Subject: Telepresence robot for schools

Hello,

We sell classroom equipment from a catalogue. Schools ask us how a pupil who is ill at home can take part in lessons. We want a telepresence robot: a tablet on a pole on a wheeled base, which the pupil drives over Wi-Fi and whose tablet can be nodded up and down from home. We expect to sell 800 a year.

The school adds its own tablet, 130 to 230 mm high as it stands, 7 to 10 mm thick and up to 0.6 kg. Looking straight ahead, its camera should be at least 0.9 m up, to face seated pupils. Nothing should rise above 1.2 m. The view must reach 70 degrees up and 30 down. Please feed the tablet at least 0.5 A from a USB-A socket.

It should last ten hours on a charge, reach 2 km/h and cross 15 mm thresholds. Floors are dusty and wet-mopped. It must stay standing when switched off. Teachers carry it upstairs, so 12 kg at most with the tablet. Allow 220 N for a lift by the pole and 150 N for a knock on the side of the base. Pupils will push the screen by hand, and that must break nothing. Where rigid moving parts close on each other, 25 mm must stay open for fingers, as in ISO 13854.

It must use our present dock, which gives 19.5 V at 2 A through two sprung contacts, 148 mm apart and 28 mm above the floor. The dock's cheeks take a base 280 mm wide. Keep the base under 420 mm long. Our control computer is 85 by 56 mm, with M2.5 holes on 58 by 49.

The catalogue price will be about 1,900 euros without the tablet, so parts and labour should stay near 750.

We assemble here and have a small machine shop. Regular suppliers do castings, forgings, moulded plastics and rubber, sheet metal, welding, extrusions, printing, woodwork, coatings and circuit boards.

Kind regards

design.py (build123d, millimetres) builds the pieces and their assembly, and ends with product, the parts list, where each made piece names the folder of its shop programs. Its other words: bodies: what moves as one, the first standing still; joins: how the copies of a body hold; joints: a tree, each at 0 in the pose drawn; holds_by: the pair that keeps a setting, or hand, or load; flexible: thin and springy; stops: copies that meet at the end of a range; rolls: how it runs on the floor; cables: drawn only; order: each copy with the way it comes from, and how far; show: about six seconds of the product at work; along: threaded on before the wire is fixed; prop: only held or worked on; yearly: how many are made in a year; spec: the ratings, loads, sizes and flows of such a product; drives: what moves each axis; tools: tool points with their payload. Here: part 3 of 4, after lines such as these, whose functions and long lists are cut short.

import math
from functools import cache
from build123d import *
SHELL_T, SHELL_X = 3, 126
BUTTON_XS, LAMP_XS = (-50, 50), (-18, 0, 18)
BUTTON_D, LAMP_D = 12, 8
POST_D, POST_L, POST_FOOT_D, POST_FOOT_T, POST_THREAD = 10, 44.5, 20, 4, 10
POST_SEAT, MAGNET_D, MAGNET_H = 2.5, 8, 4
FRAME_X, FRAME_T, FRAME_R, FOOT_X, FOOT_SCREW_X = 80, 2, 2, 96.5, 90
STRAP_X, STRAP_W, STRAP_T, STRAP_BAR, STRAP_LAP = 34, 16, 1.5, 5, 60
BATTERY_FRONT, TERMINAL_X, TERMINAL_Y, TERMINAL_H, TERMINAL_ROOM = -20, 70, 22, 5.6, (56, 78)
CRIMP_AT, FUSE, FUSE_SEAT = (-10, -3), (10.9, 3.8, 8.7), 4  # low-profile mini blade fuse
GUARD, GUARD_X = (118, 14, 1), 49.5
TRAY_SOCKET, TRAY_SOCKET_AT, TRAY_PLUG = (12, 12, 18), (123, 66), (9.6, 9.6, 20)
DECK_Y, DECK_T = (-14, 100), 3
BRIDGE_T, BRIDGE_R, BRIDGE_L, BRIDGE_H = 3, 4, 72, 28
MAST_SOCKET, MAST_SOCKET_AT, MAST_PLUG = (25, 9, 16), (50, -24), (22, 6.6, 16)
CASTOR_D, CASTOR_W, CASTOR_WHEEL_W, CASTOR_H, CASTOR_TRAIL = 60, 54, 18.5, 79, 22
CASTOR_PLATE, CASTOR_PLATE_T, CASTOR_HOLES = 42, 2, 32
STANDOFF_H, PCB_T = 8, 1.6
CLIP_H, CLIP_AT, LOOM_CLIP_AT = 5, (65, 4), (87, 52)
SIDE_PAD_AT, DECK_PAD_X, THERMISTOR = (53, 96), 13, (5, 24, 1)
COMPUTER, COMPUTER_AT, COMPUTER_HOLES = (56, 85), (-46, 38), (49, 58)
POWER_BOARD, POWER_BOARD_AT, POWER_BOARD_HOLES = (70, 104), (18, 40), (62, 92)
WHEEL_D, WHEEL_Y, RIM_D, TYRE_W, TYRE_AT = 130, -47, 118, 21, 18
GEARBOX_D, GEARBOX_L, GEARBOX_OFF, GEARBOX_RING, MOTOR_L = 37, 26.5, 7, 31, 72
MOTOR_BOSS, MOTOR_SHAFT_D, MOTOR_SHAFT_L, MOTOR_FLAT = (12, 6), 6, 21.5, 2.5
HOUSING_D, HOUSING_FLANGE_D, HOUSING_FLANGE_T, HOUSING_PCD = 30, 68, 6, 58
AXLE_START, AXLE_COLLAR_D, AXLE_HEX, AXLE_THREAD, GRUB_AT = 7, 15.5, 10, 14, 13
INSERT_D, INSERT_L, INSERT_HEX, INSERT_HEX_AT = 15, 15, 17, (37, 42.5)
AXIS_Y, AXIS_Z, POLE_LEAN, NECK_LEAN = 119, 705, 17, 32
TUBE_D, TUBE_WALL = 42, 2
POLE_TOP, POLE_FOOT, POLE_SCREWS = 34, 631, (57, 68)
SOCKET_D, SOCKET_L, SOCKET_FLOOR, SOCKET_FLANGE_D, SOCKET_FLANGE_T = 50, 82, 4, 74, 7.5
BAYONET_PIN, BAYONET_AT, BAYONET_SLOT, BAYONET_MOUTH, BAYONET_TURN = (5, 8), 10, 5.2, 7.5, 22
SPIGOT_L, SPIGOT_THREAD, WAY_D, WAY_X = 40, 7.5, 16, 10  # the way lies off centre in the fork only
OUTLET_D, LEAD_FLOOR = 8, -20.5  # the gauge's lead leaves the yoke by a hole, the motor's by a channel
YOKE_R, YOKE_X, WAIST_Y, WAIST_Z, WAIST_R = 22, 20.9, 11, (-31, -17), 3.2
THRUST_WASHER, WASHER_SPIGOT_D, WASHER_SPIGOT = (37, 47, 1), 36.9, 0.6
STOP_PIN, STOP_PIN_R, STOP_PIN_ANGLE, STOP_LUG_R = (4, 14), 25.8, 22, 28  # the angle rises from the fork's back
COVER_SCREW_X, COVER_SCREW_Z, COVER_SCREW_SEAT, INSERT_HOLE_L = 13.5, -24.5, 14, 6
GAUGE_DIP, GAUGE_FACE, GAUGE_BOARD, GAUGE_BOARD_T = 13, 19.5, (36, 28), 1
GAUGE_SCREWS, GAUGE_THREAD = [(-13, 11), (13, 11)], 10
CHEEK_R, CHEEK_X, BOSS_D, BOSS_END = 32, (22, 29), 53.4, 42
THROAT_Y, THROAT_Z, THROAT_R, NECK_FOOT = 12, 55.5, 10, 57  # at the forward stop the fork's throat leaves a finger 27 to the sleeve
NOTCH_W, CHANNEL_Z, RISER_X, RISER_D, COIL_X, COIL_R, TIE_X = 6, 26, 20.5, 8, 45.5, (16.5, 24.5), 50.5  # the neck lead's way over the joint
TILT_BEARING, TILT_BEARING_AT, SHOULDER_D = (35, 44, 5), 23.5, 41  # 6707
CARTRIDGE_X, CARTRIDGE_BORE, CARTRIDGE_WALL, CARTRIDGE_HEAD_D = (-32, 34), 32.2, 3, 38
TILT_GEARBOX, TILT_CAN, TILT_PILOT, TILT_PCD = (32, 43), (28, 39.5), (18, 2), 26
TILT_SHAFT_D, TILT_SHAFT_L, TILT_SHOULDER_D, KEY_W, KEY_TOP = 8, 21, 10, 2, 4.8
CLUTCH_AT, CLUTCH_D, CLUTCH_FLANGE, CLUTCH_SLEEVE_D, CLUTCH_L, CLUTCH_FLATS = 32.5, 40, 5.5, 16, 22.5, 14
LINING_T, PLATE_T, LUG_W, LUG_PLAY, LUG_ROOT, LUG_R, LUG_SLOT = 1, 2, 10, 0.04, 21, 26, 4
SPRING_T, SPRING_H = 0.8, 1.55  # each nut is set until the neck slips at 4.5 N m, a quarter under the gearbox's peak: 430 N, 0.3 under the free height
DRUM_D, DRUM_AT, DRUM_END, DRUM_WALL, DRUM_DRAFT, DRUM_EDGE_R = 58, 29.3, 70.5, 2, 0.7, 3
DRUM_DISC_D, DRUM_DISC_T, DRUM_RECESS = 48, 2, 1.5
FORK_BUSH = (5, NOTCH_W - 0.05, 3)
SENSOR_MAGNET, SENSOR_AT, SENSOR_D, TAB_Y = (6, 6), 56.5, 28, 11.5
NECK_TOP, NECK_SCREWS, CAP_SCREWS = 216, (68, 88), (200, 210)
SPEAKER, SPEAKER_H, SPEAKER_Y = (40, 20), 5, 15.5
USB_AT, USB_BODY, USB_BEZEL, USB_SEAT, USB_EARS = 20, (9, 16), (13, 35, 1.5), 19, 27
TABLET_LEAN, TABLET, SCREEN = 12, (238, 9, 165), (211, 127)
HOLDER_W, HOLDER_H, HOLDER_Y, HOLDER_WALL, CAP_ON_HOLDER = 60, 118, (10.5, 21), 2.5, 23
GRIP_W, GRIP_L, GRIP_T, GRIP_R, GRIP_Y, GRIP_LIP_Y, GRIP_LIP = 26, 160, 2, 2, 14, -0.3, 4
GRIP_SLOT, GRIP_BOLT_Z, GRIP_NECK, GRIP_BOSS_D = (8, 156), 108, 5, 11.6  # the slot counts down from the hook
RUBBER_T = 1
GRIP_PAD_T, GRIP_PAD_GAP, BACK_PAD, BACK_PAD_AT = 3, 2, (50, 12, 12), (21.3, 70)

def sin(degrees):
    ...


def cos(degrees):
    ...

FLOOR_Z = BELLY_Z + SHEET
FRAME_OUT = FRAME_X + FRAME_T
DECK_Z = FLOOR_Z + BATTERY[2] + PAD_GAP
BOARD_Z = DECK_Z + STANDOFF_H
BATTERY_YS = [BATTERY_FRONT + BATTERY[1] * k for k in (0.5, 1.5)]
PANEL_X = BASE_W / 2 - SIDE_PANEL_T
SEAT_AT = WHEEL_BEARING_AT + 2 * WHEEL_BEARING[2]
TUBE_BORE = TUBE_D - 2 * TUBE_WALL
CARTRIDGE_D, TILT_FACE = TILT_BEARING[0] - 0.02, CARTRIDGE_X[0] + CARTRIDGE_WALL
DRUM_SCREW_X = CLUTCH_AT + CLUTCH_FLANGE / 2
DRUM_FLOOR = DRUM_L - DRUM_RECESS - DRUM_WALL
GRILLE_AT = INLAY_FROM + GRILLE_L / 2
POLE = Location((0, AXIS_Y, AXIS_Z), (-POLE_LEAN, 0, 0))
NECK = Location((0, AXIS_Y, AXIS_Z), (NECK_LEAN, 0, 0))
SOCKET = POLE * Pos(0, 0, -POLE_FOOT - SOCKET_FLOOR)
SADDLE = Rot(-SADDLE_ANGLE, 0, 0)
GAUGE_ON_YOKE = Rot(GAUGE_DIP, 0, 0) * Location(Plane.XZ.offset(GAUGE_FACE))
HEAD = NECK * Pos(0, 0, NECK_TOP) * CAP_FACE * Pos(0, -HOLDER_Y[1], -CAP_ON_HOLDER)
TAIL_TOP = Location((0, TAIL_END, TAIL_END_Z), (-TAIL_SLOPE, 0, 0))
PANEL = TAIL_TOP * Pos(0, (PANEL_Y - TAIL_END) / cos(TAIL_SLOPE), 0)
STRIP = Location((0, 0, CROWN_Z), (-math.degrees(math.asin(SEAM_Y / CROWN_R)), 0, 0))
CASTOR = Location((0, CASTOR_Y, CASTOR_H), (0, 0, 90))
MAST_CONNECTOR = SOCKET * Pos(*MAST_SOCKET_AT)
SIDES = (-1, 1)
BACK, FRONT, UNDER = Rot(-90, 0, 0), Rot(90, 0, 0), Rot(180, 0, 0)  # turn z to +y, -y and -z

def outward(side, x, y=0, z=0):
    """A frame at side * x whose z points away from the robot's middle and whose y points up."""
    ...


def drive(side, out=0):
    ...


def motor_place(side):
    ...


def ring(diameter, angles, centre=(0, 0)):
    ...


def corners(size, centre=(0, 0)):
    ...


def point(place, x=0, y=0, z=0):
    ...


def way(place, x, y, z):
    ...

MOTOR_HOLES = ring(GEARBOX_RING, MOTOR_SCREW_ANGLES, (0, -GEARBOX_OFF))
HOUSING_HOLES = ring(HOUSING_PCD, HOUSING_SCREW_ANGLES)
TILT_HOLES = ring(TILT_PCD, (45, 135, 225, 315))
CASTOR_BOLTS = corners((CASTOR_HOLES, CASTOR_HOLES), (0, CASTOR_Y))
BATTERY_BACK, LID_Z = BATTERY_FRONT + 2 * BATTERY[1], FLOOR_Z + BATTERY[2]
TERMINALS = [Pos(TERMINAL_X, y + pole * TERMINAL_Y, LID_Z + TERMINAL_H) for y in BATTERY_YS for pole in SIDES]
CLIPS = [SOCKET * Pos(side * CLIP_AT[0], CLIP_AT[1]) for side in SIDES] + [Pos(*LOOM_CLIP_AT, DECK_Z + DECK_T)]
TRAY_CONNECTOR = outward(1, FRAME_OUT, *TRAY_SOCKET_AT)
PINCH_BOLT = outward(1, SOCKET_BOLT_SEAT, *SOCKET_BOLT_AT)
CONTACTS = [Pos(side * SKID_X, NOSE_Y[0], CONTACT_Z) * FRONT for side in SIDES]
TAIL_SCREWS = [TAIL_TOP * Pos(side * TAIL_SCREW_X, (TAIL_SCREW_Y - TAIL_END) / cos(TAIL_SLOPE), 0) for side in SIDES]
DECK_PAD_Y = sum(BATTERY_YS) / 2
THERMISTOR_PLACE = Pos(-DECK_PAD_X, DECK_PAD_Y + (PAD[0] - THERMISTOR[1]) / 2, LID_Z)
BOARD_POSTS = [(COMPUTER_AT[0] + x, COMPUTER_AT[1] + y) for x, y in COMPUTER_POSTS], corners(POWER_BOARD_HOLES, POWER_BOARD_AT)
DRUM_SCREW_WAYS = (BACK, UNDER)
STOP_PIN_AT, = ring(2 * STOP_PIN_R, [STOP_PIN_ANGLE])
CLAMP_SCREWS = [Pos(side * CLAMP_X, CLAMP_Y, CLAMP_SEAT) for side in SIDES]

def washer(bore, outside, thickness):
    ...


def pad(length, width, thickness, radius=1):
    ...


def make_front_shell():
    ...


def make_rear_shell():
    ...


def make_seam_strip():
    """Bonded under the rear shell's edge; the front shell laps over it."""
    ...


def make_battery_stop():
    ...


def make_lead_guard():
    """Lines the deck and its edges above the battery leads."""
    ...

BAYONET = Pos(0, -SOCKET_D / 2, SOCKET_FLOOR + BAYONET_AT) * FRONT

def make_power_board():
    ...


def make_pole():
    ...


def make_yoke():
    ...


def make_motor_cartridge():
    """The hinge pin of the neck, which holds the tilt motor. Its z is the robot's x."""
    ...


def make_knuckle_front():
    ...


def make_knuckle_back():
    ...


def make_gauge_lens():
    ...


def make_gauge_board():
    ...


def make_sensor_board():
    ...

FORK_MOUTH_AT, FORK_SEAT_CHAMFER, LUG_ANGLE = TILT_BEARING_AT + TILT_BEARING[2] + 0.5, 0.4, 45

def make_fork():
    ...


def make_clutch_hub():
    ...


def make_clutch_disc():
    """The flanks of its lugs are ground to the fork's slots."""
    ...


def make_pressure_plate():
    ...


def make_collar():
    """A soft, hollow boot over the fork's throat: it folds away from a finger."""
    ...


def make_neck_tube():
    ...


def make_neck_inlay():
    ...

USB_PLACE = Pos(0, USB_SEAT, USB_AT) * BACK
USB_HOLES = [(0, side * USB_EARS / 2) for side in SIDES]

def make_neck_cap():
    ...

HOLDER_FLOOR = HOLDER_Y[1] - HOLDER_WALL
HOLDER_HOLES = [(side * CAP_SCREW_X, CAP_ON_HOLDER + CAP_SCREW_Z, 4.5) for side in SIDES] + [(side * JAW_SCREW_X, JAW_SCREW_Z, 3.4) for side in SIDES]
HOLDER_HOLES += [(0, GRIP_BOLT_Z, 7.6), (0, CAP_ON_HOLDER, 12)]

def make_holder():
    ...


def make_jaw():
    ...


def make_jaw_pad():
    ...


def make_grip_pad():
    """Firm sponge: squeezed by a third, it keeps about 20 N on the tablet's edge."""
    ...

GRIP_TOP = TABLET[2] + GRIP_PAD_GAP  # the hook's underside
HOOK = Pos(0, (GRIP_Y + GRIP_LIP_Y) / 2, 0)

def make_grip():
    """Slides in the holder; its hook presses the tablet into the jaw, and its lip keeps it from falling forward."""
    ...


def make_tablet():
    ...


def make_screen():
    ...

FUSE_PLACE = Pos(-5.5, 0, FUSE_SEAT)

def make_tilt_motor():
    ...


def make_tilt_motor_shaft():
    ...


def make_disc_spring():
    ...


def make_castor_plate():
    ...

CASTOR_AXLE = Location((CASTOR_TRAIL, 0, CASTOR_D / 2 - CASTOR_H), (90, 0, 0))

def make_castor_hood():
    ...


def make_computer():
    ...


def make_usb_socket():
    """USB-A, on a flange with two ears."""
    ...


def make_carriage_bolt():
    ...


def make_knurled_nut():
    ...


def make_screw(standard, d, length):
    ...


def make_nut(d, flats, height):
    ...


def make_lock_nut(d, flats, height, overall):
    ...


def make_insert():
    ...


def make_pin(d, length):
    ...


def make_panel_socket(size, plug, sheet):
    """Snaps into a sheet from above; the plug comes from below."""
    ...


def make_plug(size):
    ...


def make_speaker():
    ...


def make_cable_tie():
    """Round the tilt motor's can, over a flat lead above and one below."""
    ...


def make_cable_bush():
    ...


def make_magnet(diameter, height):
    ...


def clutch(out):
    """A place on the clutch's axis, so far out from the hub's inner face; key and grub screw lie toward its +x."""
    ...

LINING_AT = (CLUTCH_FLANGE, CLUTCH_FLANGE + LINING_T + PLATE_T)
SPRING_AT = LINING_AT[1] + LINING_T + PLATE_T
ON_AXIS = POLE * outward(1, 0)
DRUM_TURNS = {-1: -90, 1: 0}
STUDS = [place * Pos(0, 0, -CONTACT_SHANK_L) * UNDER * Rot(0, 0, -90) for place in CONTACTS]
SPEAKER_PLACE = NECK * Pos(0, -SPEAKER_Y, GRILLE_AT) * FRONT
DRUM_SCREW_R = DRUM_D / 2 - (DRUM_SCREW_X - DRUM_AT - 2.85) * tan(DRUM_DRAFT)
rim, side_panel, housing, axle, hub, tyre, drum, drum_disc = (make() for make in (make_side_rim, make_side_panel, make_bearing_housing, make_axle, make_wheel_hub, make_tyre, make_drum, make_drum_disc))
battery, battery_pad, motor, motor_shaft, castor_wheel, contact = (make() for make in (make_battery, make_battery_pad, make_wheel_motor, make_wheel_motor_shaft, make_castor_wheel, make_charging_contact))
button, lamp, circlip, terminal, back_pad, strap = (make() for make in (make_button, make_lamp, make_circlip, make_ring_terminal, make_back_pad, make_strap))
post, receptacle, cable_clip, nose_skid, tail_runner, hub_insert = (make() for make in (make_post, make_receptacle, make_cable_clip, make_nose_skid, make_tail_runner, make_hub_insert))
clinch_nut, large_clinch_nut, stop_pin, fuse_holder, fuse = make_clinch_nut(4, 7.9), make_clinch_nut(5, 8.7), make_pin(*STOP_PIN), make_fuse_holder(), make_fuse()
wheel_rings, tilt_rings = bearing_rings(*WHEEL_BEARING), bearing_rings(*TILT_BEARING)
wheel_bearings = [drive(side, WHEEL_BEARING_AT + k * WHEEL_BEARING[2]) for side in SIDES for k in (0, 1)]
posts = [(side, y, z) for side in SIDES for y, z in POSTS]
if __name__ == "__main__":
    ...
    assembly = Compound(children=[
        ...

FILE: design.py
        MAST_CONNECTOR * make_panel_socket(MAST_SOCKET, MAST_PLUG, BRIDGE_T),  # Mast socket-1
        MAST_CONNECTOR * Pos(0, 0, -BRIDGE_T) * make_plug(MAST_PLUG),  # Mast plug-1
        TRAY_CONNECTOR * make_panel_socket(TRAY_SOCKET, TRAY_PLUG, FRAME_T),  # Tray socket-1
        TRAY_CONNECTOR * Pos(0, 0, -FRAME_T) * make_plug(TRAY_PLUG),  # Tray plug-1
        Location() * make_battery_stop(),  # Battery stop-1
        *[Pos(0, y, FLOOR_Z) * battery for y in BATTERY_YS],  # Battery
        *[Pos(side * STRAP_X, 0, 0) * strap for side in SIDES],  # Battery strap
        *[place * receptacle for place in TERMINALS[::2]],  # Battery receptacle
        *[place * fuse_holder for place in TERMINALS[1::2]],  # Fuse holder
        *[place * FUSE_PLACE * fuse for place in TERMINALS[1::2]],  # Battery fuse
        Pos(GUARD_X, sum(DECK_Y) / 2, DECK_Z) * UNDER * Rot(0, 0, 90) * make_lead_guard(),  # Lead guard-1
        *[place * cable_clip for place in CLIPS],  # Cable clip
        *[Pos(side * DECK_PAD_X, DECK_PAD_Y, DECK_Z) * UNDER * Rot(0, 0, 90) * battery_pad for side in SIDES],  # Battery pad
        *[outward(side, FRAME_X, *SIDE_PAD_AT) * UNDER * battery_pad for side in SIDES],  # Battery pad
        THERMISTOR_PLACE * pad(*THERMISTOR),  # Battery thermistor-1
        *[Pos(x, y, DECK_Z) * washer(2.5, 4.2, STANDOFF_H) for x, y in BOARD_POSTS[0]],  # Computer standoff
        *[Pos(x, y, DECK_Z) * washer(3, 4.2, STANDOFF_H) for x, y in BOARD_POSTS[1]],  # Board standoff
        Pos(*COMPUTER_AT, BOARD_Z) * make_computer(),  # Computer-1
        Pos(*POWER_BOARD_AT, BOARD_Z) * make_power_board(),  # Power board-1
        *[Pos(x, y, BOARD_Z + PCB_T) * make_screw("ISO7045", 2.5, 6) for x, y in BOARD_POSTS[0]],  # Computer screw
        *[Pos(x, y, BOARD_Z + PCB_T) * make_screw("ISO7380", 3, 6) for x, y in BOARD_POSTS[1]],  # Board screw
        *[motor_place(side) * motor for side in SIDES],  # Wheel motor
        *[drive(side) * motor_shaft for side in SIDES],  # Wheel motor shaft
        *[motor_place(side) * Pos(x, y, FRAME_T) * make_screw("ISO7380", 3, 5) for side in SIDES for x, y in MOTOR_HOLES],  # Motor screw
        *[drive(side) * housing for side in SIDES],  # Bearing housing
        *[drive(side, FRAME_T + HOUSING_FLANGE_T) * Pos(x, y) * make_screw("ISO7380", 4, 10) for side in SIDES for x, y in HOUSING_HOLES],  # Housing screw
        *[place * wheel_rings[0] for place in wheel_bearings],  # Wheel bearing inner ring
        *[place * wheel_rings[1] for place in wheel_bearings],  # Wheel bearing outer ring
        *[drive(side, SEAT_AT + 0.05) * circlip for side in SIDES],  # Circlip
        *[drive(side) * axle for side in SIDES],  # Axle
        *[drive(side, GRUB_AT) * Pos(0, MOTOR_FLAT + 5) * BACK * make_screw("ISO4026", 4, 5) for side in SIDES],  # Axle grub screw
        *[drive(side) * hub_insert for side in SIDES],  # Hub insert
        *[drive(side) * hub for side in SIDES],  # Wheel hub
        *[drive(side, TYRE_AT) * tyre for side in SIDES],  # Tyre
        *[drive(side, SEAT_AT + INSERT_L) * washer(5.3, 15, 1.2) for side in SIDES],  # Wheel washer
        *[drive(side, SEAT_AT + INSERT_L + 1.2) * make_screw("ISO7380", 5, 12) for side in SIDES],  # Wheel screw
        CASTOR * make_castor_plate(),  # Castor plate-1
        CASTOR * make_castor_hood(),  # Castor hood-1
        *[CASTOR * CASTOR_AXLE * turn * Pos(0, 0, CASTOR_W / 2) * castor_wheel for turn in (Location(), UNDER)],  # Castor wheel
        *[Pos(x, y, CASTOR_H + BRIDGE_T) * make_screw("ISO7380", 4, 12) for x, y in CASTOR_BOLTS],  # Castor screw
        *[Pos(x, y, CASTOR_H - CASTOR_PLATE_T) * UNDER * make_lock_nut(4, 7, 3.2, 5) for x, y in CASTOR_BOLTS],  # Castor nut
        Location() * make_front_shell(),  # Front shell-1
        Location() * make_rear_shell(),  # Rear shell-1
        STRIP * make_seam_strip(),  # Seam strip-1
        *[place * make_screw("ISO7380", 4, 8) for place in TAIL_SCREWS],  # Tail screw
        *[Rot(0, 0, turn) * rim for turn in (180, 0)],  # Side rim
        *[outward(side, FRAME_OUT + POST_L + POST_SEAT, y, z) * make_screw("ISO4762", 4, 10) for side, y, z in posts],  # Rim screw
        *[outward(side, PANEL_X) * side_panel for side in SIDES],  # Side panel
        *[outward(side, PANEL_X - MAGNET_H, y, z) * make_magnet(MAGNET_D, MAGNET_H) for side, y, z in posts],  # Panel magnet
        PANEL * Pos(BUTTON_XS[0], 0, 0) * button,  # Power button-1
        PANEL * Pos(BUTTON_XS[1], 0, 0) * button,  # Button-1
        *[PANEL * Pos(x, 0, -SHELL_T) * UNDER * make_nut(BUTTON_D, 14, 3) for x in BUTTON_XS],  # Button nut
        *[PANEL * Pos(x, 0, 0) * lamp for x in LAMP_XS],  # Lamp
        *[PANEL * Pos(x, 0, -SHELL_T) * UNDER * make_nut(LAMP_D, 10, 2) for x in LAMP_XS],  # Lamp nut
        *[place * contact for place in CONTACTS],  # Charging contact
        *[place * terminal for place in STUDS],  # Ring terminal
        *[place * Pos(0, 0, 0.8) * washer(4.3, 9, 0.5) for place in STUDS],  # Contact washer
        *[place * Pos(0, 0, 0.8 + 0.5) * make_nut(4, 7, 3.2) for place in STUDS],  # Contact nut
        POLE * make_pole(),  # Pole-1
        SOCKET * PINCH_BOLT * make_screw("ISO4762", 5, 25),  # Pole bolt-1
        SOCKET * BAYONET * Pos(0, 0, (TUBE_BORE - SOCKET_D) / 2) * make_pin(*BAYONET_PIN),  # Bayonet pin-1
        POLE * make_yoke(),  # Yoke-1
        POLE * Pos(0, -WAIST_Y, sum(WAIST_Z) / 2) * FRONT * make_cable_bush(),  # Cable bush-1
        *[POLE * Pos(0, TUBE_D / 2, -s) * BACK * make_screw("ISO7380", 4, 8) for s in POLE_SCREWS],  # Tube screw
        *[NECK * Pos(0, TUBE_D / 2, s) * BACK * make_screw("ISO7380", 4, 8) for s in NECK_SCREWS],  # Tube screw
        *[NECK * Pos(0, TUBE_D / 2, s) * BACK * make_screw("ISO7380", 4, 10) for s in CAP_SCREWS],  # Cap screw
        ON_AXIS * make_motor_cartridge(),  # Motor cartridge-1
        *[POLE * place * make_screw("ISO4762", 3, 10) for place in CLAMP_SCREWS],  # Cartridge screw
        ON_AXIS * Pos(0, 0, TILT_FACE) * make_tilt_motor(),  # Tilt motor-1
        NECK * outward(-1, -TILT_FACE) * make_tilt_motor_shaft(),  # Tilt motor shaft-1
        *[ON_AXIS * Pos(x, y, CARTRIDGE_X[0]) * UNDER * make_screw("ISO10642", 3, 8) for x, y in TILT_HOLES],  # Tilt motor screw
        ON_AXIS * Pos(0, 0, SENSOR_AT) * make_sensor_board(),  # Sensor board-1
        ON_AXIS * Pos(0, 0, TIE_X) * make_cable_tie(),  # Cable tie-1
        POLE * GAUGE_ON_YOKE * make_gauge_board(),  # Gauge board-1
        *[POLE * GAUGE_ON_YOKE * Pos(x, y, GAUGE_BOARD_T) * make_screw("ISO7045", 2, 5) for x, y in GAUGE_SCREWS],  # Gauge screw
        POLE * make_knuckle_front(),  # Knuckle front-1
        POLE * make_gauge_lens(),  # Gauge lens-1
        POLE * Rot(0, 0, 180) * make_knuckle_back(),  # Knuckle back-1
        *[POLE * Pos(side * COVER_SCREW_X, -WAIST_Y, COVER_SCREW_Z) * BACK * make_insert() for side in SIDES],  # Cover insert
        *[POLE * Pos(side * COVER_SCREW_X, COVER_SCREW_SEAT, COVER_SCREW_Z) * BACK * make_screw("ISO4762", 3, 30) for side in SIDES],  # Cover screw
        *[POLE * outward(side, YOKE_X) * washer(*THRUST_WASHER) for side in SIDES],  # Thrust washer
        *[NECK * outward(side, TILT_BEARING_AT) * tilt_rings[0] for side in SIDES],  # Tilt bearing inner ring
        *[NECK * outward(side, TILT_BEARING_AT) * tilt_rings[1] for side in SIDES],  # Tilt bearing outer ring
        NECK * make_fork(),  # Fork-1
        NECK * outward(1, CHEEK_X[1] - FORK_BUSH[2], 0, CHANNEL_Z) * washer(*FORK_BUSH),  # Fork bush-1
        *[NECK * outward(side, CHEEK_X[1] - STOP_PIN[1], *STOP_PIN_AT) * stop_pin for side in SIDES],  # Stop pin
        clutch(0) * make_clutch_hub(),  # Clutch hub-1
        clutch(CLUTCH_FLANGE / 2) * Pos(KEY_TOP + 12, 0) * Rot(0, 90, 0) * make_screw("ISO4026", 3, 12),  # Clutch grub screw-1
        *[clutch(out) * washer(CLUTCH_SLEEVE_D + 0.3, CLUTCH_D, LINING_T) for out in LINING_AT],  # Clutch lining
        clutch(CLUTCH_FLANGE + LINING_T) * Rot(0, 0, LUG_ANGLE) * make_clutch_disc(),  # Clutch disc-1
        clutch(LINING_AT[1] + LINING_T) * make_pressure_plate(),  # Pressure plate-1
        clutch(SPRING_AT) * make_disc_spring(),  # Disc spring-1
        clutch(SPRING_AT + SPRING_H) * make_nut(CLUTCH_SLEEVE_D, 24, 8),  # Clutch nut-1
        *[NECK * outward(side, DRUM_AT) * Rot(0, 0, DRUM_TURNS[side]) * drum for side in SIDES],  # Drum
        *[NECK * outward(side, DRUM_END - DRUM_RECESS) * drum_disc for side in SIDES],  # Drum disc
        *[NECK * Pos(side * DRUM_SCREW_X, 0, 0) * turn * Pos(0, 0, DRUM_SCREW_R) * make_screw("ISO7380", 3, 6) for side in SIDES for turn in DRUM_SCREW_WAYS],  # Drum screw
        NECK * outward(1, DRUM_AT + DRUM_FLOOR - SENSOR_MAGNET[1]) * make_magnet(*SENSOR_MAGNET),  # Sensor magnet-1
        NECK * make_neck_tube(),  # Neck tube-1
        NECK * make_collar(),  # Collar-1
        NECK * make_neck_inlay(),  # Neck inlay-1
        SPEAKER_PLACE * make_speaker(),  # Loudspeaker-1
        NECK * Pos(0, 0, NECK_TOP) * make_neck_cap(),  # Neck cap-1
        NECK * Pos(0, 0, NECK_TOP) * USB_PLACE * make_usb_socket(),  # USB socket-1
        *[NECK * Pos(0, 0, NECK_TOP) * USB_PLACE * Pos(x, y, USB_BEZEL[2]) * make_screw("ISO7380", 3, 8) for x, y in USB_HOLES],  # USB screw
        HEAD * make_holder(),  # Holder-1
        *[HEAD * Pos(x, HOLDER_FLOOR, z) * FRONT * washer(4.3, 9, 0.8) for x, z, _ in HOLDER_HOLES[:2]],  # Holder washer
        *[HEAD * Pos(x, HOLDER_FLOOR - 0.8, z) * FRONT * make_screw("ISO7380", 4, 12) for x, z, _ in HOLDER_HOLES[:2]],  # Holder screw
        HEAD * make_jaw(),  # Jaw-1
        *[HEAD * Pos(x, HOLDER_Y[1], z) * BACK * make_screw("ISO7380", 3, 12) for x, z, _ in HOLDER_HOLES[2:4]],  # Jaw screw
        HEAD * Pos(0, HOLDER_Y[0] / 2, -RUBBER_T) * make_jaw_pad(),  # Jaw pad-1
        *[HEAD * Pos(side * BACK_PAD_AT[0], HOLDER_FLOOR, BACK_PAD_AT[1]) * FRONT * Rot(0, 0, 90) * back_pad for side in SIDES],  # Back pad
        HEAD * Pos(0, 0, GRIP_TOP) * make_grip(),  # Grip-1
        HEAD * Pos(0, 0, GRIP_TOP) * HOOK * UNDER * make_grip_pad(),  # Grip pad-1
        HEAD * Pos(0, GRIP_Y, GRIP_BOLT_Z) * FRONT * make_carriage_bolt(),  # Grip bolt-1
        HEAD * Pos(0, HOLDER_Y[1], GRIP_BOLT_Z) * BACK * washer(5.3, 15, 1.2),  # Grip washer-1
        HEAD * Pos(0, HOLDER_Y[1] + 1.2, GRIP_BOLT_Z) * BACK * make_knurled_nut(),  # Grip nut-1
        HEAD * make_tablet(),  # Tablet-1
        HEAD * Pos(0, 0, TABLET[2] / 2) * BACK * make_screen(),  # Screen-1
    ])


# ---- The product
def copies(name, *numbers):
    return [f"{name}-{n}" for n in numbers or (1,)]


def span(name, first, last):
    return copies(name, *range(first, last + 1))


def share(name, side, each):
    """The copies of a piece that belong to one side, where each side has so many."""
    return span(name, 1 + each * (side > 0), each * (1 + (side > 0)))


def put(names, toward, travel, place=Location()):
    return {"put": names, "from": way(place, *toward), "travel": travel}

def group(name, steps, toward, travel, place=Location()):
    return [{"group": name, "steps": steps}, put(["@" + name], toward, travel, place)]


def made(folder, material, finish, *threads):
    return {"folder": folder, "material": material, "finish": finish, **({"threads": list(threads)} if threads else {})}


def unit(name, material, finish, grams, *threads):
    return {"bought": name, "material": material, "finish": finish, "grams": grams, **({"threads": list(threads)} if threads else {})}


def thread(male, d, pitch, start, end, x=0, y=0):
    return {"male": male, "d": d, "pitch": pitch, "from": [x, y, start], "to": [x, y, end]}


def route(d, finish, *stations):
    """A cable through stations of (body, frame, point, direction)."""
    return {"d": d, "finish": finish, "through": [[body, point(place, *at), way(place, *Vector(heading).normalized())] for body, place, at, heading in stations]}


X, Y, Z, LESS_X, LESS_Y, LESS_Z = (1, 0, 0), (0, 1, 0), (0, 0, 1), (-1, 0, 0), (0, -1, 0), (0, 0, -1)
WORLD = Location()
NAMES = {-1: "left", 1: "right"}
BLACK, STAINLESS, ALUMINIUM = "#141416 plastic", "stainless steel 304", "aluminium 6061-T6"
WHEEL_MOTOR = "gear motor 37 mm, 12 V, 100:1, 100 rpm, 1 N m steady, 3.3 N m and 5.5 A at stall, Hall encoder"
TILT_MOTOR = "planetary gear motor 32 mm, 12 V, 913:1, 5 rpm, 3 N m steady at 0.32 A, 6 N m peak"
TWIN_CASTOR = "half-hooded swivel castor with two 60 mm wheels, plate 42 x 42, 50 kg"
TABLET_NAME = "tablet computer 10 inch with camera, microphone, speaker and its own protected battery"
LAMP_NAME = "panel indicator lamp 8 mm, LED, 12 V DC"

# Plugs on the power board, in its own x and y
PLUGS = {"battery 1": (29, -32), "battery 2": (29, -17), "dock": (29, 34), "left wheel": (-29, -29.5), "right wheel": (-29, -5.5), "computer": (-29, 17), "panel": (0, 46),
         "joint": (-14, -46), "gauge": (5, -46), "thermistor": (-17, 46)}
PLUG_Z, CORE_D, FLAT_T = BOARD_Z + PCB_T + 6, 0.9, 1  # the mast's cores are 26 AWG; JST GH takes them to 1.0 across, PH from 0.8


def plug(name, dx=0, dy=0, heading=Z):
    return "base", WORLD, (POWER_BOARD_AT[0] + PLUGS[name][0] + dx, POWER_BOARD_AT[1] + PLUGS[name][1] + dy, PLUG_Z), heading


def base(at, heading, place=WORLD):
    return "base", place, at, heading


def neck(at, heading, place=NECK):
    return "neck", place, at, heading


def battery_lead(k):
    """From its receptacle along the lids, where it is taped down, and in a loop to the tray's plug. All of it leaves with the tray."""
    start, (across, up) = point(TERMINALS[k], CRIMP_AT[0], 4.5, CRIMP_AT[1]), corners((4.2, 4.2))[k]
    lane, low, stations = GUARD_X + 2.5 * (k - 1), LID_Z + 1.3, [base(start, Y)]
    if k < 3:
        stations += [base((TERMINAL_ROOM[0] - 1, start[1] + 10, low), (-0.7, 1, 0)), base((lane, start[1] + 24, low), Y), base((lane, BATTERY_BACK - 3, low), Y)]
    return route(2.2, "red plastic" if k % 2 else "white plastic", *stations, base((stations[-1][2][0], BATTERY_BACK + 6, LID_Z - 8), LESS_Z),
                 base((40 + 2.6 * k, TRAY_SOCKET_AT[0] - 2 + across, 80), (-0.1, 0.2, -1)), base((across, up, -FRAME_T - TRAY_PLUG[2]), Z, TRAY_CONNECTOR))


def battery_loom():
    """Four leads in one sleeve run from the tray's socket round the deck's edge, 4 clear of it, and through a clip; there they part for the board's two plugs."""
    end = Location(Plane((80, 28, 134), z_dir=(-0.6, -1, 0.7), x_dir=(1, -0.6, 0)))
    sleeve = route(5.8, "black plastic", base((0, 0, 3), Z, TRAY_CONNECTOR), base((111, 108, 79), (0.4, -1.1, 1)), base((104, 88, 125), (-0.8, -0.9, 0.7)),
                   *[base((0, y, CLIP_H), LESS_Y, CLIPS[2]) for y in (3, -3)], base((0, 0, 0), Z, end))
    pins = [plug(f"battery {number}", 0, pole * 2, LESS_Z) for number in (1, 2) for pole in SIDES]
    return [sleeve, *[route(2.2, "white plastic" if k % 2 else "red plastic", base((-u, v, 0), Z, end), base((60, pin[2][1], 150), (-1, 0.15 * (k - 2), 0.1)), pin)
                      for k, (pin, (u, v)) in enumerate(zip(pins, corners((2.3, 2.3))))]]


def wheel_lead(side):
    x, y, _ = plug(NAMES[side] + " wheel")[2]
    lane, high = side * 19, PLUG_Z + 18 + 2 * side
    return route(4, "black rubber", plug(NAMES[side] + " wheel"), base(((x + lane) / 2, y / 2 - 11, high), (lane - x, -y - 26, 0)), base((lane, -25, 124), (0, -0.1, -1)), base((lane, -26, 90), LESS_Z),
                 base((lane, *ring(32, [25], (WHEEL_Y - GEARBOX_OFF, WHEEL_D / 2))[0]), (0, -cos(25), -sin(25))))


def panel_lead(x, core, depth):
    lane = x / 6 + core
    u, v, _ = plug("panel", lane)[2]
    turn = [base(((u + x) / 2, 115.5, 122), (x - u, 16, -35)), base((x + 2 * core, -6, -depth - 6), Y, PANEL)]
    if x in BUTTON_XS:  # these loop sideways, out of the way of the battery leads and straps
        side = math.copysign(1, x)
        turn = [base((x - side * 15 + core, 118, 119), (side * 0.5, 0.2, -1)), base((x - side * 7 + core, 0, -depth - 7 - side * core), (side, 0, 0), PANEL)]
    return route(1.2, "grey plastic", plug("panel", lane), base((u + (x - u) / 20, v + 8, PLUG_Z + 6), ((x - u) / 80, 1, -0.1)), *turn, base((x + 2 * core, 0, -depth), Z, PANEL))


def dock_lead(side):
    """From its contact round the pole bridge's front edge, through a clip, under the way of the pole's key and over the board."""
    stud, clip, x = STUDS[side > 0], CLIPS[side > 0], side * CLIP_AT[0]
    return route(2, "grey plastic", base((17, 0, 2.2), X, stud), base((x, -88, 74), (0, -0.6, 0.8)), base((x, -43, -3), Z, SOCKET), base((x, -33, 7), Y, SOCKET), base((0, 0, CLIP_H), Y, clip),
                 base((0.9 * x, -28, 120), (0, 0.2, 1)), base((side * 36, -2 + 6 * side, 156 - 6 * side), (0.4 - side / 2, 1, 0.4)), base((36 + side * 3, 52, 156), (0.2, 1, -0.3)), plug("dock", 0, side * 1.25, LESS_Z))


def to_mast_socket(name, lane):
    x, y, _ = plug(name)[2]
    return route(FLAT_T, "white plastic", plug(name), base((x + 9, y - 4, PLUG_Z + 7), (1, -0.5, -0.1)), base((MAST_SOCKET_AT[0] + lane, -58, PLUG_Z + 6), (0, -1, -0.2)), base((lane, 0, 3), LESS_Z, MAST_CONNECTOR))


def up_the_pole(lane):
    """From the mast's plug under the pole bridge up through the socket and the pole."""
    return [base((lane, 0, -BRIDGE_T - MAST_PLUG[2]), LESS_Z, MAST_CONNECTOR), base((MAST_SOCKET_AT[0] / 2, -20, -36 - lane), LESS_X, SOCKET), base((-lane, -8, -8), Z, SOCKET),
            base((-lane, -4, SOCKET_L), Z, SOCKET), base((0, lane / 2, -POLE_TOP - SPIGOT_L - 10), Z, POLE)]


def over_the_joint(lane):
    """A core of the neck's flat lead. It leaves the sensor board, is tied on the motor's can, winds like a clock spring through one turn and a bit in the right drum,
    where it rubs on nothing, and is taped fast in the fork's notch and groove, with a bush between them."""
    can, sweep = TILT_CAN[0] / 2 + 1, 360 + NECK_LEAN + POLE_LEAN
    coil = []
    for k in range(1, 12):
        angle, radius = 90 + sweep * k / 12, COIL_R[0] + (COIL_R[1] - COIL_R[0]) * (k / 11) ** 2.5
        coil.append((base if k < 7 else neck)((COIL_X + lane, *ring(2 * radius, [angle])[0]), (0, -sin(angle), cos(angle)), POLE))
    return [base((SENSOR_AT + PCB_T + 1.5, lane, can - 3), Z, POLE), base((SENSOR_AT, lane, can), LESS_X, POLE), base((TIE_X, lane, can), LESS_X, POLE), *coil,
            neck((BOSS_END - 2, lane, COIL_R[1]), LESS_X), neck((CHEEK_X[1] - 2, lane, CHANNEL_Z + 0.5), LESS_X), neck((RISER_X + 2.8, lane, CHANNEL_Z + 4.2), Z),
            neck((RISER_X - 3, lane, NECK_FOOT), (-0.3, 0, 1)), neck((WAY_X - 3, lane, NECK_FOOT + SPIGOT_L), (-0.2, 0, 1))]


# Supply rails
#   12 V, 14.4 Ah from two lead blocks in parallel, each behind a 10 A fuse on its own plus blade. Their 1.25 mm2 leads stay on the tray and end in one plug, which is
#   pulled from below before the tray drops. All hangs on one MOSFET that only the latching power button holds on: a press cuts the drives, whatever the firmware does.
#   Below 11.5 V the microcontroller shuts both converters down and sleeps; the dock's voltage wakes it.
#   19.5 V 2 A from the dock to a three-stage charger with a 3.15 A fuse: 2 A up to 14.4 V, held for three hours, then 13.5 V. Its thermistor lies on a battery.
#   A low-leakage diode and a bleeder keep the contacts dead off the dock. The robot drives forward into the dock, which the tablet's camera sees until the nose is
#   half a metre off, and whose cheeks then centre the rims; the microcontroller reads contact and charging, and stops the wheels on the first.
#   Mean draw: computer 4.5 W, tablet 4.1, logic, lamps and gauge 1.3, drives 12 W for a quarter of the time, 13 W in all; the 136 Wh above 11.5 V last 10.5 hours.
#   In a call the tablet takes 3.3 of its 5.5 W from the socket, so its own 25 Wh last 11 hours.
# Loads
#   Each wheel motor: a 3.15 A fuse and four MOSFETs, whose driver keeps the dead time, chops at 3 A by a shunt and shuts off on a short; two plug pins and 0.5 mm2 to
#   each brush, four thin cores to the encoder. The controller ramps at 1.5 m/s2, under half of what lifts the castor. There is no brake: on a reset the wheels coast.
#   Tilt motor: a bridge chip that chops at 0.4 A. A flat nine-core lead runs to a JST GH plug on the sensor board: two cores for the motor, three for the angle sensor,
#   which gives a voltage, and four that go on over the joint, to the USB socket and the loudspeaker.
#   Loudspeaker: the computer's call tones and warnings, smoothed and divided, through a class D amplifier that can be muted.
#   Gauge: five strings of LEDs, each on a small MOSFET; flat six-core lead with a JST GH plug.
#   Buttons and lamps: one plug. The mast's two leads end in one keyed plug under the pole bridge, which is reached while the tray is off.
CABLES = [
    *[battery_lead(k) for k in range(4)], *battery_loom(),
    *[lead(side) for lead in (wheel_lead, dock_lead) for side in SIDES],
    route(3, "grey plastic", plug("computer"), base((-42, 42, PLUG_Z + 20), (-1, -0.5, 0)), base((COMPUTER_AT[0] - 24.5, COMPUTER_AT[1] - 10, BOARD_Z + PCB_T + 8.5), LESS_Z)),
    *[panel_lead(x, core, depth) for xs, depth in ((BUTTON_XS, 23), (LAMP_XS, 18)) for x in xs for core in (-0.7, 0.7)],
    route(1, "black plastic", base((0, THERMISTOR[1] / 2, THERMISTOR[2] / 2), Y, THERMISTOR_PLACE), base((-DECK_PAD_X, DECK_Y[1] - 3, DECK_Z - 3), Y), base((2 - DECK_PAD_X, DECK_Y[1] + 4, DECK_Z + 5), Z),
          base((9 - DECK_PAD_X, DECK_Y[1] - 7, PLUG_Z + 6), LESS_Y), plug("thermistor", heading=LESS_Z)),
    to_mast_socket("joint", -4), to_mast_socket("gauge", 4),
    route(FLAT_T, "white plastic", *up_the_pole(-4), base((0, -3, -32), Z, POLE), base((0, -WAIST_Y, sum(WAIST_Z) / 2), LESS_Y, POLE),
          base((0, -18, -21.5), (0, -0.4, 1), POLE), base((0, -GAUGE_BOARD[1] / 2 + 1, 3), Y, POLE * GAUGE_ON_YOKE)),
    route(FLAT_T, "white plastic", *up_the_pole(4), base((2, 0, -26), Z, POLE), base((WAY_D / 2 + 1, 0, LEAD_FLOOR + 1.5), (1, 0, 0.2), POLE), base((YOKE_X, 0, -15.3), X, POLE),
          base((SENSOR_AT + 0.6, 0, -15), X, POLE), base((SENSOR_AT + PCB_T + 2.2, 0, -12), Z, POLE)),
    *[route(CORE_D, "black plastic", *over_the_joint((1 + side / 2) * CORE_D), neck((side, 0, GRILLE_AT), Z), neck((side, -4, NECK_TOP), Z),
            neck((2 * side, 0, -14), Z, NECK * Pos(0, 0, NECK_TOP) * USB_PLACE)) for side in SIDES],
    *[route(CORE_D, "black plastic", *over_the_joint((side / 2 - 1) * CORE_D), neck((3 * side, -4, GRILLE_AT - 28), Z), neck((3 * side, -SPEAKER[0] / 3, -SPEAKER_H / 2), Z, SPEAKER_PLACE))
      for side in SIDES],
    route(3, "black rubber", neck((0, 0, 0), Z, NECK * Pos(0, 0, NECK_TOP) * USB_PLACE), neck((18, 62, 52), (1, 0, 0.4), HEAD), neck((70, 28, 72), (1, -0.8, 0.2), HEAD),
          neck((TABLET[0] / 2 - 10, TABLET[1], TABLET[2] / 2), LESS_Y, HEAD)),  # the tablet's own lead
]


def side_steps(side):
    """A side frame with its skids and its wheel drive, built on the bench."""
    out, into, name = (side, 0, 0), (-side, 0, 0), NAMES[side]
    bearings = [[*copies("Wheel bearing inner ring", n), *copies("Wheel bearing outer ring", n)] for n in (side + 2, side + 3)]
    return [
        {"put": copies(name.capitalize() + " frame")},
        put(FOOT_NUTS[side], Z, 5), put(LEDGE_NUTS[side], LESS_Z, 5), put(DRIVE_NUTS[side], into, 5), put(SKID_NUTS[side], out, 5), *[put(["Tray socket-1"], out, 25)] * (side > 0),
        put(share("Post", side, 3), out, 10), put(share("Post washer", side, 3), into, 5), put(share("Post screw", side, 3), into, 14), put(copies("Battery pad", 3 + (side > 0)), into, 10),
        *group(name + " nose skid", [{"put": share("Nose skid", side, 1)}, put(share("Charging contact", side, 1), LESS_Y, 35),
                                     *[put(share(piece, side, 1), Y, 10) for piece in ("Ring terminal", "Contact washer", "Contact nut")]], into, 15),
        put(share("Tail runner", side, 1), into, 15), put(share("Skid screw", side, 4), into, 20),
        put(share("Wheel motor", side, 1) + share("Wheel motor shaft", side, 1), into, 30), put(share("Motor screw", side, 4), out, 10),
        *group(name + " bearing unit", [{"put": share("Bearing housing", side, 1)}, *group(name + " axle", [{"put": share("Axle", side, 1)}, *[put(rings, out, 30) for rings in bearings]], out, 35),
                                        put(share("Circlip", side, 1), out, 20)], out, 30),
        put(share("Housing screw", side, 3), out, 15), put(share("Axle grub screw", side, 1), Z, 15),
    ]


def wheel_steps(side):
    out = (side, 0, 0)
    return [*group(NAMES[side] + " wheel", [{"put": share("Hub insert", side, 1)}, put(share("Wheel hub", side, 1), out, 20), put(share("Tyre", side, 1), (-side, 0, 0), 25)], out, 40),
            put(share("Wheel washer", side, 1), out, 5), put(share("Wheel screw", side, 1), out, 15)]


FOOT_NUTS, LEDGE_NUTS, DRIVE_NUTS, CASTOR_NUTS, SKID_NUTS = ({side: span("Clinch nut", first + each * (side > 0), first + each * (1 + (side > 0)) - 1) for side in SIDES}
                                                             for first, each in ((1, 3), (7, 2), (11, 3), (17, 2), (23, 4)))
STOP_NUTS, EAR_NUTS = span("Clinch nut", 21, 22), span("Clinch nut", 31, 32)
CASTOR_UNIT = ["Castor plate-1", "Castor hood-1", "Castor wheel-1", "Castor wheel-2"]

# The mast's two leads go down through yoke and pole with bare crimped contacts, before the bush and the cartridge go in; the contacts latch into the mast's plug at the foot
YOKE_STEPS = [
    {"put": ["Yoke-1"]}, put(["Thrust washer-1"], LESS_X, 5), put(["Thrust washer-2"], X, 5), put(["Cable bush-1"], LESS_Y, 15, POLE),
    put(["Gauge board-1"], Z, 10, POLE * GAUGE_ON_YOKE), put(span("Gauge screw", 1, 2), Z, 10, POLE * GAUGE_ON_YOKE),
    *group("gauge cover", [{"put": ["Knuckle front-1"]}, put(["Gauge lens-1"], LESS_Y, 10, POLE), put(span("Cover insert", 1, 2), Y, 20, POLE)], LESS_Y, 40, POLE),
]
HOLDER_STEPS = [
    {"put": ["Neck cap-1"]}, put(["USB socket-1"], Y, 20, NECK), put(span("USB screw", 1, 2), Y, 12, NECK),
    put(["Holder-1"], LESS_Y, 10, HEAD), put(span("Holder washer", 1, 2), LESS_Y, 12, HEAD), put(span("Holder screw", 1, 2), LESS_Y, 25, HEAD),
    *group("jaw", [{"put": ["Jaw-1"]}, put(["Jaw pad-1"], Z, 10, HEAD)], LESS_Y, 20, HEAD), put(span("Jaw screw", 1, 2), Y, 15, HEAD), put(span("Back pad", 1, 2), LESS_Y, 15, HEAD),
    *group("grip", [{"put": ["Grip-1"]}, put(["Grip pad-1"], LESS_Z, 5, HEAD)], LESS_Y, 20, HEAD), put(["Grip bolt-1"], LESS_Y, 30, HEAD),
    put(["Grip washer-1"], Y, 15, HEAD), put(["Grip nut-1"], Y, 20, HEAD),
]
MAST_STEPS = [
    {"put": ["Fork-1"]},
    *[put(share("Tilt bearing inner ring", side, 1) + share("Tilt bearing outer ring", side, 1), (side, 0, 0), 25) for side in SIDES],
    *group("yoke", YOKE_STEPS, LESS_Z, 80, NECK * SADDLE),
    *group("cartridge", [{"put": ["Motor cartridge-1"]}, put(["Tilt motor-1", "Tilt motor shaft-1"], X, 95), put(span("Tilt motor screw", 1, 4), LESS_X, 12), put(["Sensor board-1"], X, 8)], LESS_X, 110),
    *[put(share("Stop pin", side, 1), (side, 0, 0), 30) for side in SIDES], put(["Fork bush-1"], X, 20),
    put(span("Cartridge screw", 1, 2), Z, 30, POLE), {"put": ["Cable tie-1"], "in_place": "tied"}, put(["Knuckle back-1"], Y, 40, POLE), put(span("Cover screw", 1, 2), Y, 45, POLE),
    put(["Clutch hub-1"], LESS_X, 25), put(["Clutch grub screw-1"], LESS_Y, 25, NECK),
    *[put([name], LESS_X, 25) for name in ("Clutch lining-1", "Clutch disc-1", "Clutch lining-2", "Pressure plate-1", "Disc spring-1", "Clutch nut-1")],
    *group("left drum", [{"put": ["Drum-1"]}, put(["Drum disc-1"], LESS_X, 8)], LESS_X, 45),
    *group("right drum", [{"put": ["Drum-2"]}, put(["Drum disc-2"], X, 8), put(["Sensor magnet-1"], LESS_X, 45)], X, 45),
    put(copies("Drum screw", 1, 3), Y, 10, NECK), put(copies("Drum screw", 2, 4), LESS_Z, 10, NECK),
    put(["Pole-1"], LESS_Z, 50, POLE), put(span("Tube screw", 1, 2), Y, 12, POLE),
    put(["Collar-1"], Z, 70, NECK), put(["Neck tube-1"], Z, 50, NECK), put(span("Tube screw", 3, 4), Y, 15, NECK),
    *group("inlay", [{"put": ["Neck inlay-1"]}, put(["Loudspeaker-1"], Y, 10, NECK)], LESS_Y, 15, NECK),
    *group("head", HOLDER_STEPS, Z, 30, NECK), put(span("Cap screw", 1, 2), Y, 14, NECK),
]
BRIDGE_STEPS = [
    {"put": ["Pole bridge-1"]}, *[put(share("Bridge nut", side, 2), (-side, 0, 0), 5) for side in SIDES],
    *group("pole socket", [{"put": ["Pole socket-1"]}, put(["Bayonet pin-1"], LESS_Y, 10, SOCKET), put(["Pole bolt-1"], X, 40)], Z, 10, SOCKET), put(span("Socket screw", 1, 4), LESS_Z, 14, SOCKET),
    put(["Mast socket-1"], Z, 20, SOCKET), put(span("Cable clip", 1, 2), Z, 10, SOCKET),
]
CASTOR_STEPS = [
    {"put": ["Castor bridge-1"]}, *[put(CASTOR_NUTS[side], (-side, 0, 0), 5) for side in SIDES], put(EAR_NUTS, LESS_Z, 5, TAIL_TOP),
    put(CASTOR_UNIT, LESS_Z, 30), put(span("Castor screw", 1, 4), Z, 15), put(span("Castor nut", 1, 4), LESS_Z, 8),
]
DECK_STEPS = [
    {"put": ["Deck-1"]}, put(span("Computer standoff", 1, 4) + span("Board standoff", 1, 4), LESS_Z, 10), put(span("Battery pad", 1, 2), LESS_Z, 10), put(["Battery thermistor-1"], LESS_Z, 10),
    put(["Lead guard-1"], LESS_Z, 10), put(["Cable clip-3"], Z, 10),
    put(["Computer-1", "Power board-1"], Z, 10), put(span("Computer screw", 1, 4) + span("Board screw", 1, 4), Z, 20),
]
REAR_STEPS = [
    {"put": ["Rear shell-1"]}, put(["Seam strip-1"], LESS_Z, 10, STRIP),
    put(["Power button-1", "Button-1", *span("Lamp", 1, 3)], Z, 25, PANEL), put(span("Button nut", 1, 2) + span("Lamp nut", 1, 3), LESS_Z, 22, PANEL),
]
TRAY_STEPS = [
    {"put": ["Floor-1"]}, *group("battery stop", [{"put": ["Battery stop-1"]}, put(STOP_NUTS, Z, 5)], Z, 10), put(span("Floor screw", 7, 8), LESS_Z, 10),
    put(["Battery-1"], Z, 20), put(["Battery-2"], Z, 20), {"put": span("Battery strap", 1, 2), "in_place": "tied"},
    put(span("Battery receptacle", 1, 2) + span("Fuse holder", 1, 2), LESS_X, 12), put(span("Battery fuse", 1, 2), Z, 10),
]
ORDER = [
    *side_steps(-1), *group("pole bridge", BRIDGE_STEPS, X, 95), *group("right side", side_steps(1), X, 95),
    *[put(share("Bridge screw", side, 2), (side, 0, 0), 15) for side in SIDES],
    *group("castor", CASTOR_STEPS, Y, 90), put(span("Chassis screw", 5, 6), LESS_X, 10), put(span("Chassis screw", 7, 8), X, 10),
    *wheel_steps(-1), *wheel_steps(1),
    *group("deck", DECK_STEPS, Z, 40), put(span("Chassis screw", 1, 4), Z, 12),
    *group("rear shell", REAR_STEPS, (0, cos(40), sin(40)), 150), put(span("Tail screw", 1, 2), Z, 12, TAIL_TOP),
    put(["Front shell-1"], (0, -cos(45), sin(45)), 200),
    *[put(share(name, side, each), (side, 0, 0), 20) for side in SIDES for name, each in (("Side rim", 1), ("Rim screw", 3))],
    {"group": "mast", "steps": MAST_STEPS}, {**put(["@mast"], Z, 120, POLE), "turn": {"at": point(SOCKET), "axis": way(SOCKET, *Z), "angle": -BAYONET_TURN}},  # then the pinch bolt is tightened
    put(["Mast plug-1"], LESS_Z, 15, SOCKET),
    *group("tray", TRAY_STEPS, LESS_Z, 130), put(span("Floor screw", 1, 6), LESS_Z, 10), put(["Tray plug-1"], LESS_X, 16),
    *[step for side in SIDES for step in group(NAMES[side] + " panel", [{"put": share("Side panel", side, 1)}, put(share("Panel magnet", side, 3), (-side, 0, 0), 8)], (side, 0, 0), 15)],
    put(["Tablet-1", "Screen-1"], X, 200),  # the user raises the grip for it, and clamps it again
]

product = {
    "name": "Tablet telepresence robot",
    "yearly": 800,
    "pieces": {
        "Front shell": made("front_shell", "ABS", BLACK),
        "Rear shell": made("rear_shell", "ABS", BLACK),
        "Side rim": made("side_rim", "ABS", BLACK),
        "Side panel": made("side_panel", "acrylic", "white plastic"),
        "Charging contact": made("charging_contact", "brass C360", "nickel"),
        "Floor": made("floor", STAINLESS, "stainless steel"),
        "Left frame": made("left_frame", STAINLESS, "stainless steel"),
        "Right frame": made("right_frame", STAINLESS, "stainless steel"),
        "Pole bridge": made("pole_bridge", STAINLESS, "stainless steel"),
        "Castor bridge": made("castor_bridge", "aluminium 5052-H32", "aluminium"),
        "Battery stop": made("battery_stop", STAINLESS, "stainless steel"),
        "Post": made("post", ALUMINIUM, "aluminium"),
        "Deck": made("deck", "aluminium 5052-H32", "aluminium"),
        "Battery pad": made("battery_pad", "foam", "dark grey foam"),
        "Pole socket": made("pole_socket", ALUMINIUM, "black anodised"),
        "Power board": made("power_board", "FR4", "green plastic"),
        "Bearing housing": made("bearing_housing", ALUMINIUM, "aluminium"),
        "Axle": made("axle", "stainless steel 303", "stainless steel"),
        "Wheel hub": made("wheel_hub", "PA6-GF30", "dark grey plastic"),
        "Tyre": made("tyre", "rubber NR", "black rubber"),
        "Pole": made("pole", "aluminium 6063-T6", "aluminium"),
        "Yoke": made("yoke", ALUMINIUM, "aluminium"),
        "Motor cartridge": made("motor_cartridge", "aluminium 7075-T6", "aluminium"),
        "Knuckle front": made("knuckle_front", "ABS", BLACK),
        "Knuckle back": made("knuckle_back", "ABS", BLACK),
        "Gauge lens": made("gauge_lens", "PC", "#22e02a plastic"),
        "Gauge board": made("gauge_board", "FR4", "green plastic"),
        "Sensor board": made("sensor_board", "FR4", "green plastic"),
        "Fork": made("fork", ALUMINIUM, "black anodised"),
        "Clutch hub": made("clutch_hub", "stainless steel 303", "stainless steel"),
        "Clutch disc": made("clutch_disc", STAINLESS, "stainless steel"),
        "Pressure plate": made("pressure_plate", STAINLESS, "stainless steel"),
        "Drum": made("drum", "ABS", BLACK),
        "Drum disc": made("drum_disc", "acrylic", "white plastic"),
        "Collar": made("collar", "rubber EPDM", "black rubber"),
        "Neck tube": made("neck_tube", "aluminium 6063-T6", "aluminium"),
        "Neck inlay": made("neck_inlay", "ABS", BLACK),
        "Neck cap": made("neck_cap", "acetal (POM)", BLACK),
        "Holder": made("holder", "ABS", BLACK),
        "Jaw": made("jaw", "ABS", BLACK),
        "Grip": made("grip", STAINLESS, "black paint"),
        "Jaw pad": made("jaw_pad", "rubber EPDM", "black rubber"),
        "Grip pad": made("grip_pad", "foam", "black foam"),
        "Back pad": made("back_pad", "foam", "black foam"),
        "Nose skid": made("nose_skid", "acetal (POM)", BLACK),
        "Tail runner": made("tail_runner", "acetal (POM)", BLACK),
        "Seam strip": made("seam_strip", "ABS", BLACK),
        "Hub insert": made("hub_insert", "brass C360", "brass"),
        "Lead guard": made("lead_guard", "rubber EPDM", "black rubber"),
        "Tablet": {**unit(TABLET_NAME, "aluminium", "#0c0c0e plastic", 400), "prop": True},
        "Screen": {**unit(TABLET_NAME, "LCD module", "#e4eef5 plastic", 70), "prop": True},
        "Battery": unit("sealed lead-acid battery 12 V 7.2 Ah, 151 x 65 x 94", "ABS", "dark grey plastic", 2150),
        "Computer": unit("single-board computer 85 x 56, 5 V 4 W, four USB, HDMI, Wi-Fi", "FR4", "green plastic", 45),
        "Wheel motor": unit(WHEEL_MOTOR, "steel", "zinc steel", 198, *[thread(False, 3, 0.5, 0, -3.5, x, y) for x, y in ring(GEARBOX_RING, range(30, 360, 60), (0, -GEARBOX_OFF))]),
        "Wheel motor shaft": unit(WHEEL_MOTOR, "steel", "steel", 7),
        "Tilt motor": unit(TILT_MOTOR, "steel", "zinc steel", 290, *[thread(False, 3, 0.5, 0, 6, x, y) for x, y in TILT_HOLES]),
        "Tilt motor shaft": unit(TILT_MOTOR, "steel", "steel", 12),
        "Castor plate": unit(TWIN_CASTOR, "zinc steel", "zinc steel", 57),
        "Castor hood": unit(TWIN_CASTOR, "PA6", "black plastic", 40),
        "Castor wheel": unit(TWIN_CASTOR, "PA6", "black plastic", 28),
        "Wheel bearing inner ring": {"bought": "BEARING 6901"},
        "Wheel bearing outer ring": {"bought": "BEARING 6901"},
        "Tilt bearing inner ring": unit("sealed ball bearing 6707, 35 x 44 x 5", "steel", "steel", 5),
        "Tilt bearing outer ring": unit("sealed ball bearing 6707, 35 x 44 x 5", "steel", "steel", 10),
        "Circlip": {**unit("bore circlip DIN 472 24 x 1.2, groove 25.2 x 1.3", "spring steel", "blackened steel", 1.5), "flexible": True},
        "Thrust washer": unit("polyamide shim washer 37 x 47 x 1", "PA6", "black plastic", 0.8),
        "Clutch lining": unit("friction washer 16 x 40 x 1, dry, coefficient 0.35", "phenolic laminate", "brown plastic", 2),
        "Disc spring": unit("disc spring DIN 2093 C, 31.5 x 16.3 x 0.8, free height 1.85, 687 N", "spring steel", "blackened steel", 3.6),
        **{name: unit(f"flush stainless {kind} button M12, 24 V 2 A", STAINLESS, "stainless steel", 6, thread(True, BUTTON_D, 0.75, 0, -12))
           for name, kind in (("Power button", "latching"), ("Button", "momentary"))},
        "Button nut": unit("panel nut M12 x 0.75", "brass", "nickel", 1, thread(False, BUTTON_D, 0.75, 0, 3)),
        "Lamp": unit(LAMP_NAME, "brass", "chrome", 3, thread(True, LAMP_D, 0.75, 0, -16)),
        "Lamp nut": unit("panel nut M8 x 0.75", "brass", "nickel", 0.5, thread(False, LAMP_D, 0.75, 0, 2)),
        "USB socket": unit("flanged USB-A charging socket, two ears for M3, D+ joined to D- (BC1.2 dedicated charging port), 5 V 1.5 A", "PA6", "black plastic", 4),
        "Loudspeaker": unit("oval loudspeaker 40 x 20 x 5, 8 ohm, 1 W", "steel", "blackened steel", 6),
        "Battery thermistor": unit("self-adhesive film thermistor, NTC 10k, 24 x 5", "PET", "amber plastic", 0.2),
        "Mast socket": unit("snap-in panel socket, 16 ways at 3 mm, 5 A, keyed, cut-out 25.3 x 9.3", "PA6", "black plastic", 4),
        "Mast plug": unit("crimp plug, 16 ways at 3 mm, 5 A, keyed and latching", "PA6", "black plastic", 3),
        "Tray socket": unit("snap-in panel socket, 4 ways at 4.2 mm, 9 A, keyed, cut-out 12.3 x 12.3", "PA6", "white plastic", 3),
        "Tray plug": unit("crimp plug, 4 ways at 4.2 mm, 9 A, keyed and latching, with shrouded female contacts", "PA6", "white plastic", 3),
        "Battery strap": {**unit("back-to-back hook-and-loop strap 16 x 450", "fabric", "black fabric", 5), "flexible": True},
        "Cable tie": {**unit("cable tie 2.5 x 160", "PA6", "black plastic", 0.4), "flexible": True},
        "Cable bush": unit("slit push-in rubber grommet for an 8 mm hole", "rubber EPDM", "black rubber", 0.2),
        "Fork bush": unit("slit silicone sleeve 5 x 6, 3 long", "silicone", "black rubber", 0.1),
        "Ring terminal": unit("crimp ring terminal M4", "copper", "tin", 1),
        "Battery receptacle": unit("flag crimp receptacle 6.3 x 0.8, fully insulated, 1.25 mm2", "brass", "blue plastic", 1.2),
        "Fuse holder": unit("push-on fuse holder for a 6.3 x 0.8 battery blade and a low-profile mini fuse, fully insulated, 1.25 mm2", "PA6", "black plastic", 3),
        "Battery fuse": unit("low-profile mini blade fuse, 10 A, 58 V, breaks 1000 A", "PA6", "red plastic", 0.4),
        "Cable clip": unit("self-adhesive nylon cable clip 13 x 13, for 6 mm", "PA6", "black plastic", 0.5),
        "Post washer": unit("large washer ISO 7093 M4, 4.3 x 12 x 1", "steel", "zinc steel", 0.8),
        **{name: unit("large washer ISO 7093 M5, 5.3 x 15 x 1.2", "steel", finish, 1.5) for name, finish in (("Wheel washer", "zinc steel"), ("Grip washer", "blackened steel"))},
        "Grip bolt": unit("carriage bolt M5 x 20, DIN 603", "steel", "blackened steel", 5, thread(True, 5, 0.8, -4, -20)),
        "Grip nut": {"bought": "DIN466 M5", "finish": "blackened steel"},
        "Panel magnet": {"bought": "MAGNET 8x4"},
        "Sensor magnet": {"bought": "MAGNET 6x6"},  # the kind that is magnetised across its diameter
        "Clinch nut": {"bought": "CLINCH M4"},
        "Computer standoff": {"bought": "STANDOFF M2.5x8"},
        "Board standoff": {"bought": "STANDOFF M3x8"},
        "Cover insert": {"bought": "INSERT M3x4"},
        **{name: {"bought": size} for name, size in {
            "Floor screw": "ISO7380 M4x6", "Chassis screw": "ISO7380 M4x8", "Post screw": "ISO7380 M4x10", "Bridge screw": "ISO7380 M5x8", "Bridge nut": "CLINCH M5", "Skid screw": "ISO7380 M4x16",
            "Socket screw": "ISO7380 M5x10", "Cap screw": "ISO7380 M4x10", "Holder washer": "ISO7089 M4", "Computer screw": "ISO7045 M2.5x6", "Board screw": "ISO7380 M3x6",
            "Motor screw": "ISO7380 M3x5", "Housing screw": "ISO7380 M4x10", "Axle grub screw": "ISO4026 M4x5", "Wheel screw": "ISO7380 M5x12", "Castor screw": "ISO7380 M4x12",
            "Castor nut": "ISO10511 M4", "Rim screw": "ISO4762 M4x10", "Contact nut": "ISO4032 M4", "Contact washer": "DIN137 M4", "Pole bolt": "ISO4762 M5x25", "Bayonet pin": "ISO2338 5x8",
            "Tube screw": "ISO7380 M4x8", "Stop pin": "ISO2338 4x14", "Tilt motor screw": "ISO10642 M3x8", "Gauge screw": "ISO7045 M2x5", "Clutch grub screw": "ISO4026 M3x12",
            "Clutch nut": "ISO4035 M16x1.5", "Holder screw": "ISO7380 M4x12", "Cartridge screw": "ISO4762 M3x10"}.items()},
        **{name: {"bought": size, "finish": "blackened steel"} for name, size in {
            "Cover screw": "ISO4762 M3x30", "Drum screw": "ISO7380 M3x6", "Jaw screw": "ISO7380 M3x12", "USB screw": "ISO7380 M3x8",
            "Tail screw": "ISO7380 M4x8"}.items()},
    },
    "bodies": {
        "base": ["Floor-1"],
        **{NAMES[side] + " wheel": [copy for name, each in (("Wheel motor shaft", 1), ("Axle", 1), ("Axle grub screw", 1), ("Wheel bearing inner ring", 2), ("Hub insert", 1), ("Wheel hub", 1),
                                                            ("Tyre", 1), ("Wheel washer", 1), ("Wheel screw", 1)) for copy in share(name, side, each)] for side in SIDES},
        "castor": ["Castor hood-1"],
        "castor wheel 1": ["Castor wheel-1"],
        "castor wheel 2": ["Castor wheel-2"],
        "neck": [f"{name}-1" for name in ("Fork", "Fork bush", "Tilt motor shaft", "Clutch hub", "Clutch grub screw", "Clutch disc", "Pressure plate", "Disc spring", "Clutch nut", "Sensor magnet", "Neck tube",
                                          "Collar", "Neck inlay", "Loudspeaker", "Neck cap", "USB socket", "Holder", "Jaw", "Jaw pad", "Grip bolt", "Grip washer", "Grip nut", "Tablet", "Screen")]
        + [copy for name in ("Tilt bearing outer ring", "Stop pin", "Clutch lining", "Drum", "Drum disc", "Cap screw", "USB screw", "Holder washer", "Holder screw", "Jaw screw", "Back pad") for copy in span(name, 1, 2)]
        + span("Drum screw", 1, 4) + span("Tube screw", 3, 4),
        "grip": ["Grip-1", "Grip pad-1"],
    },
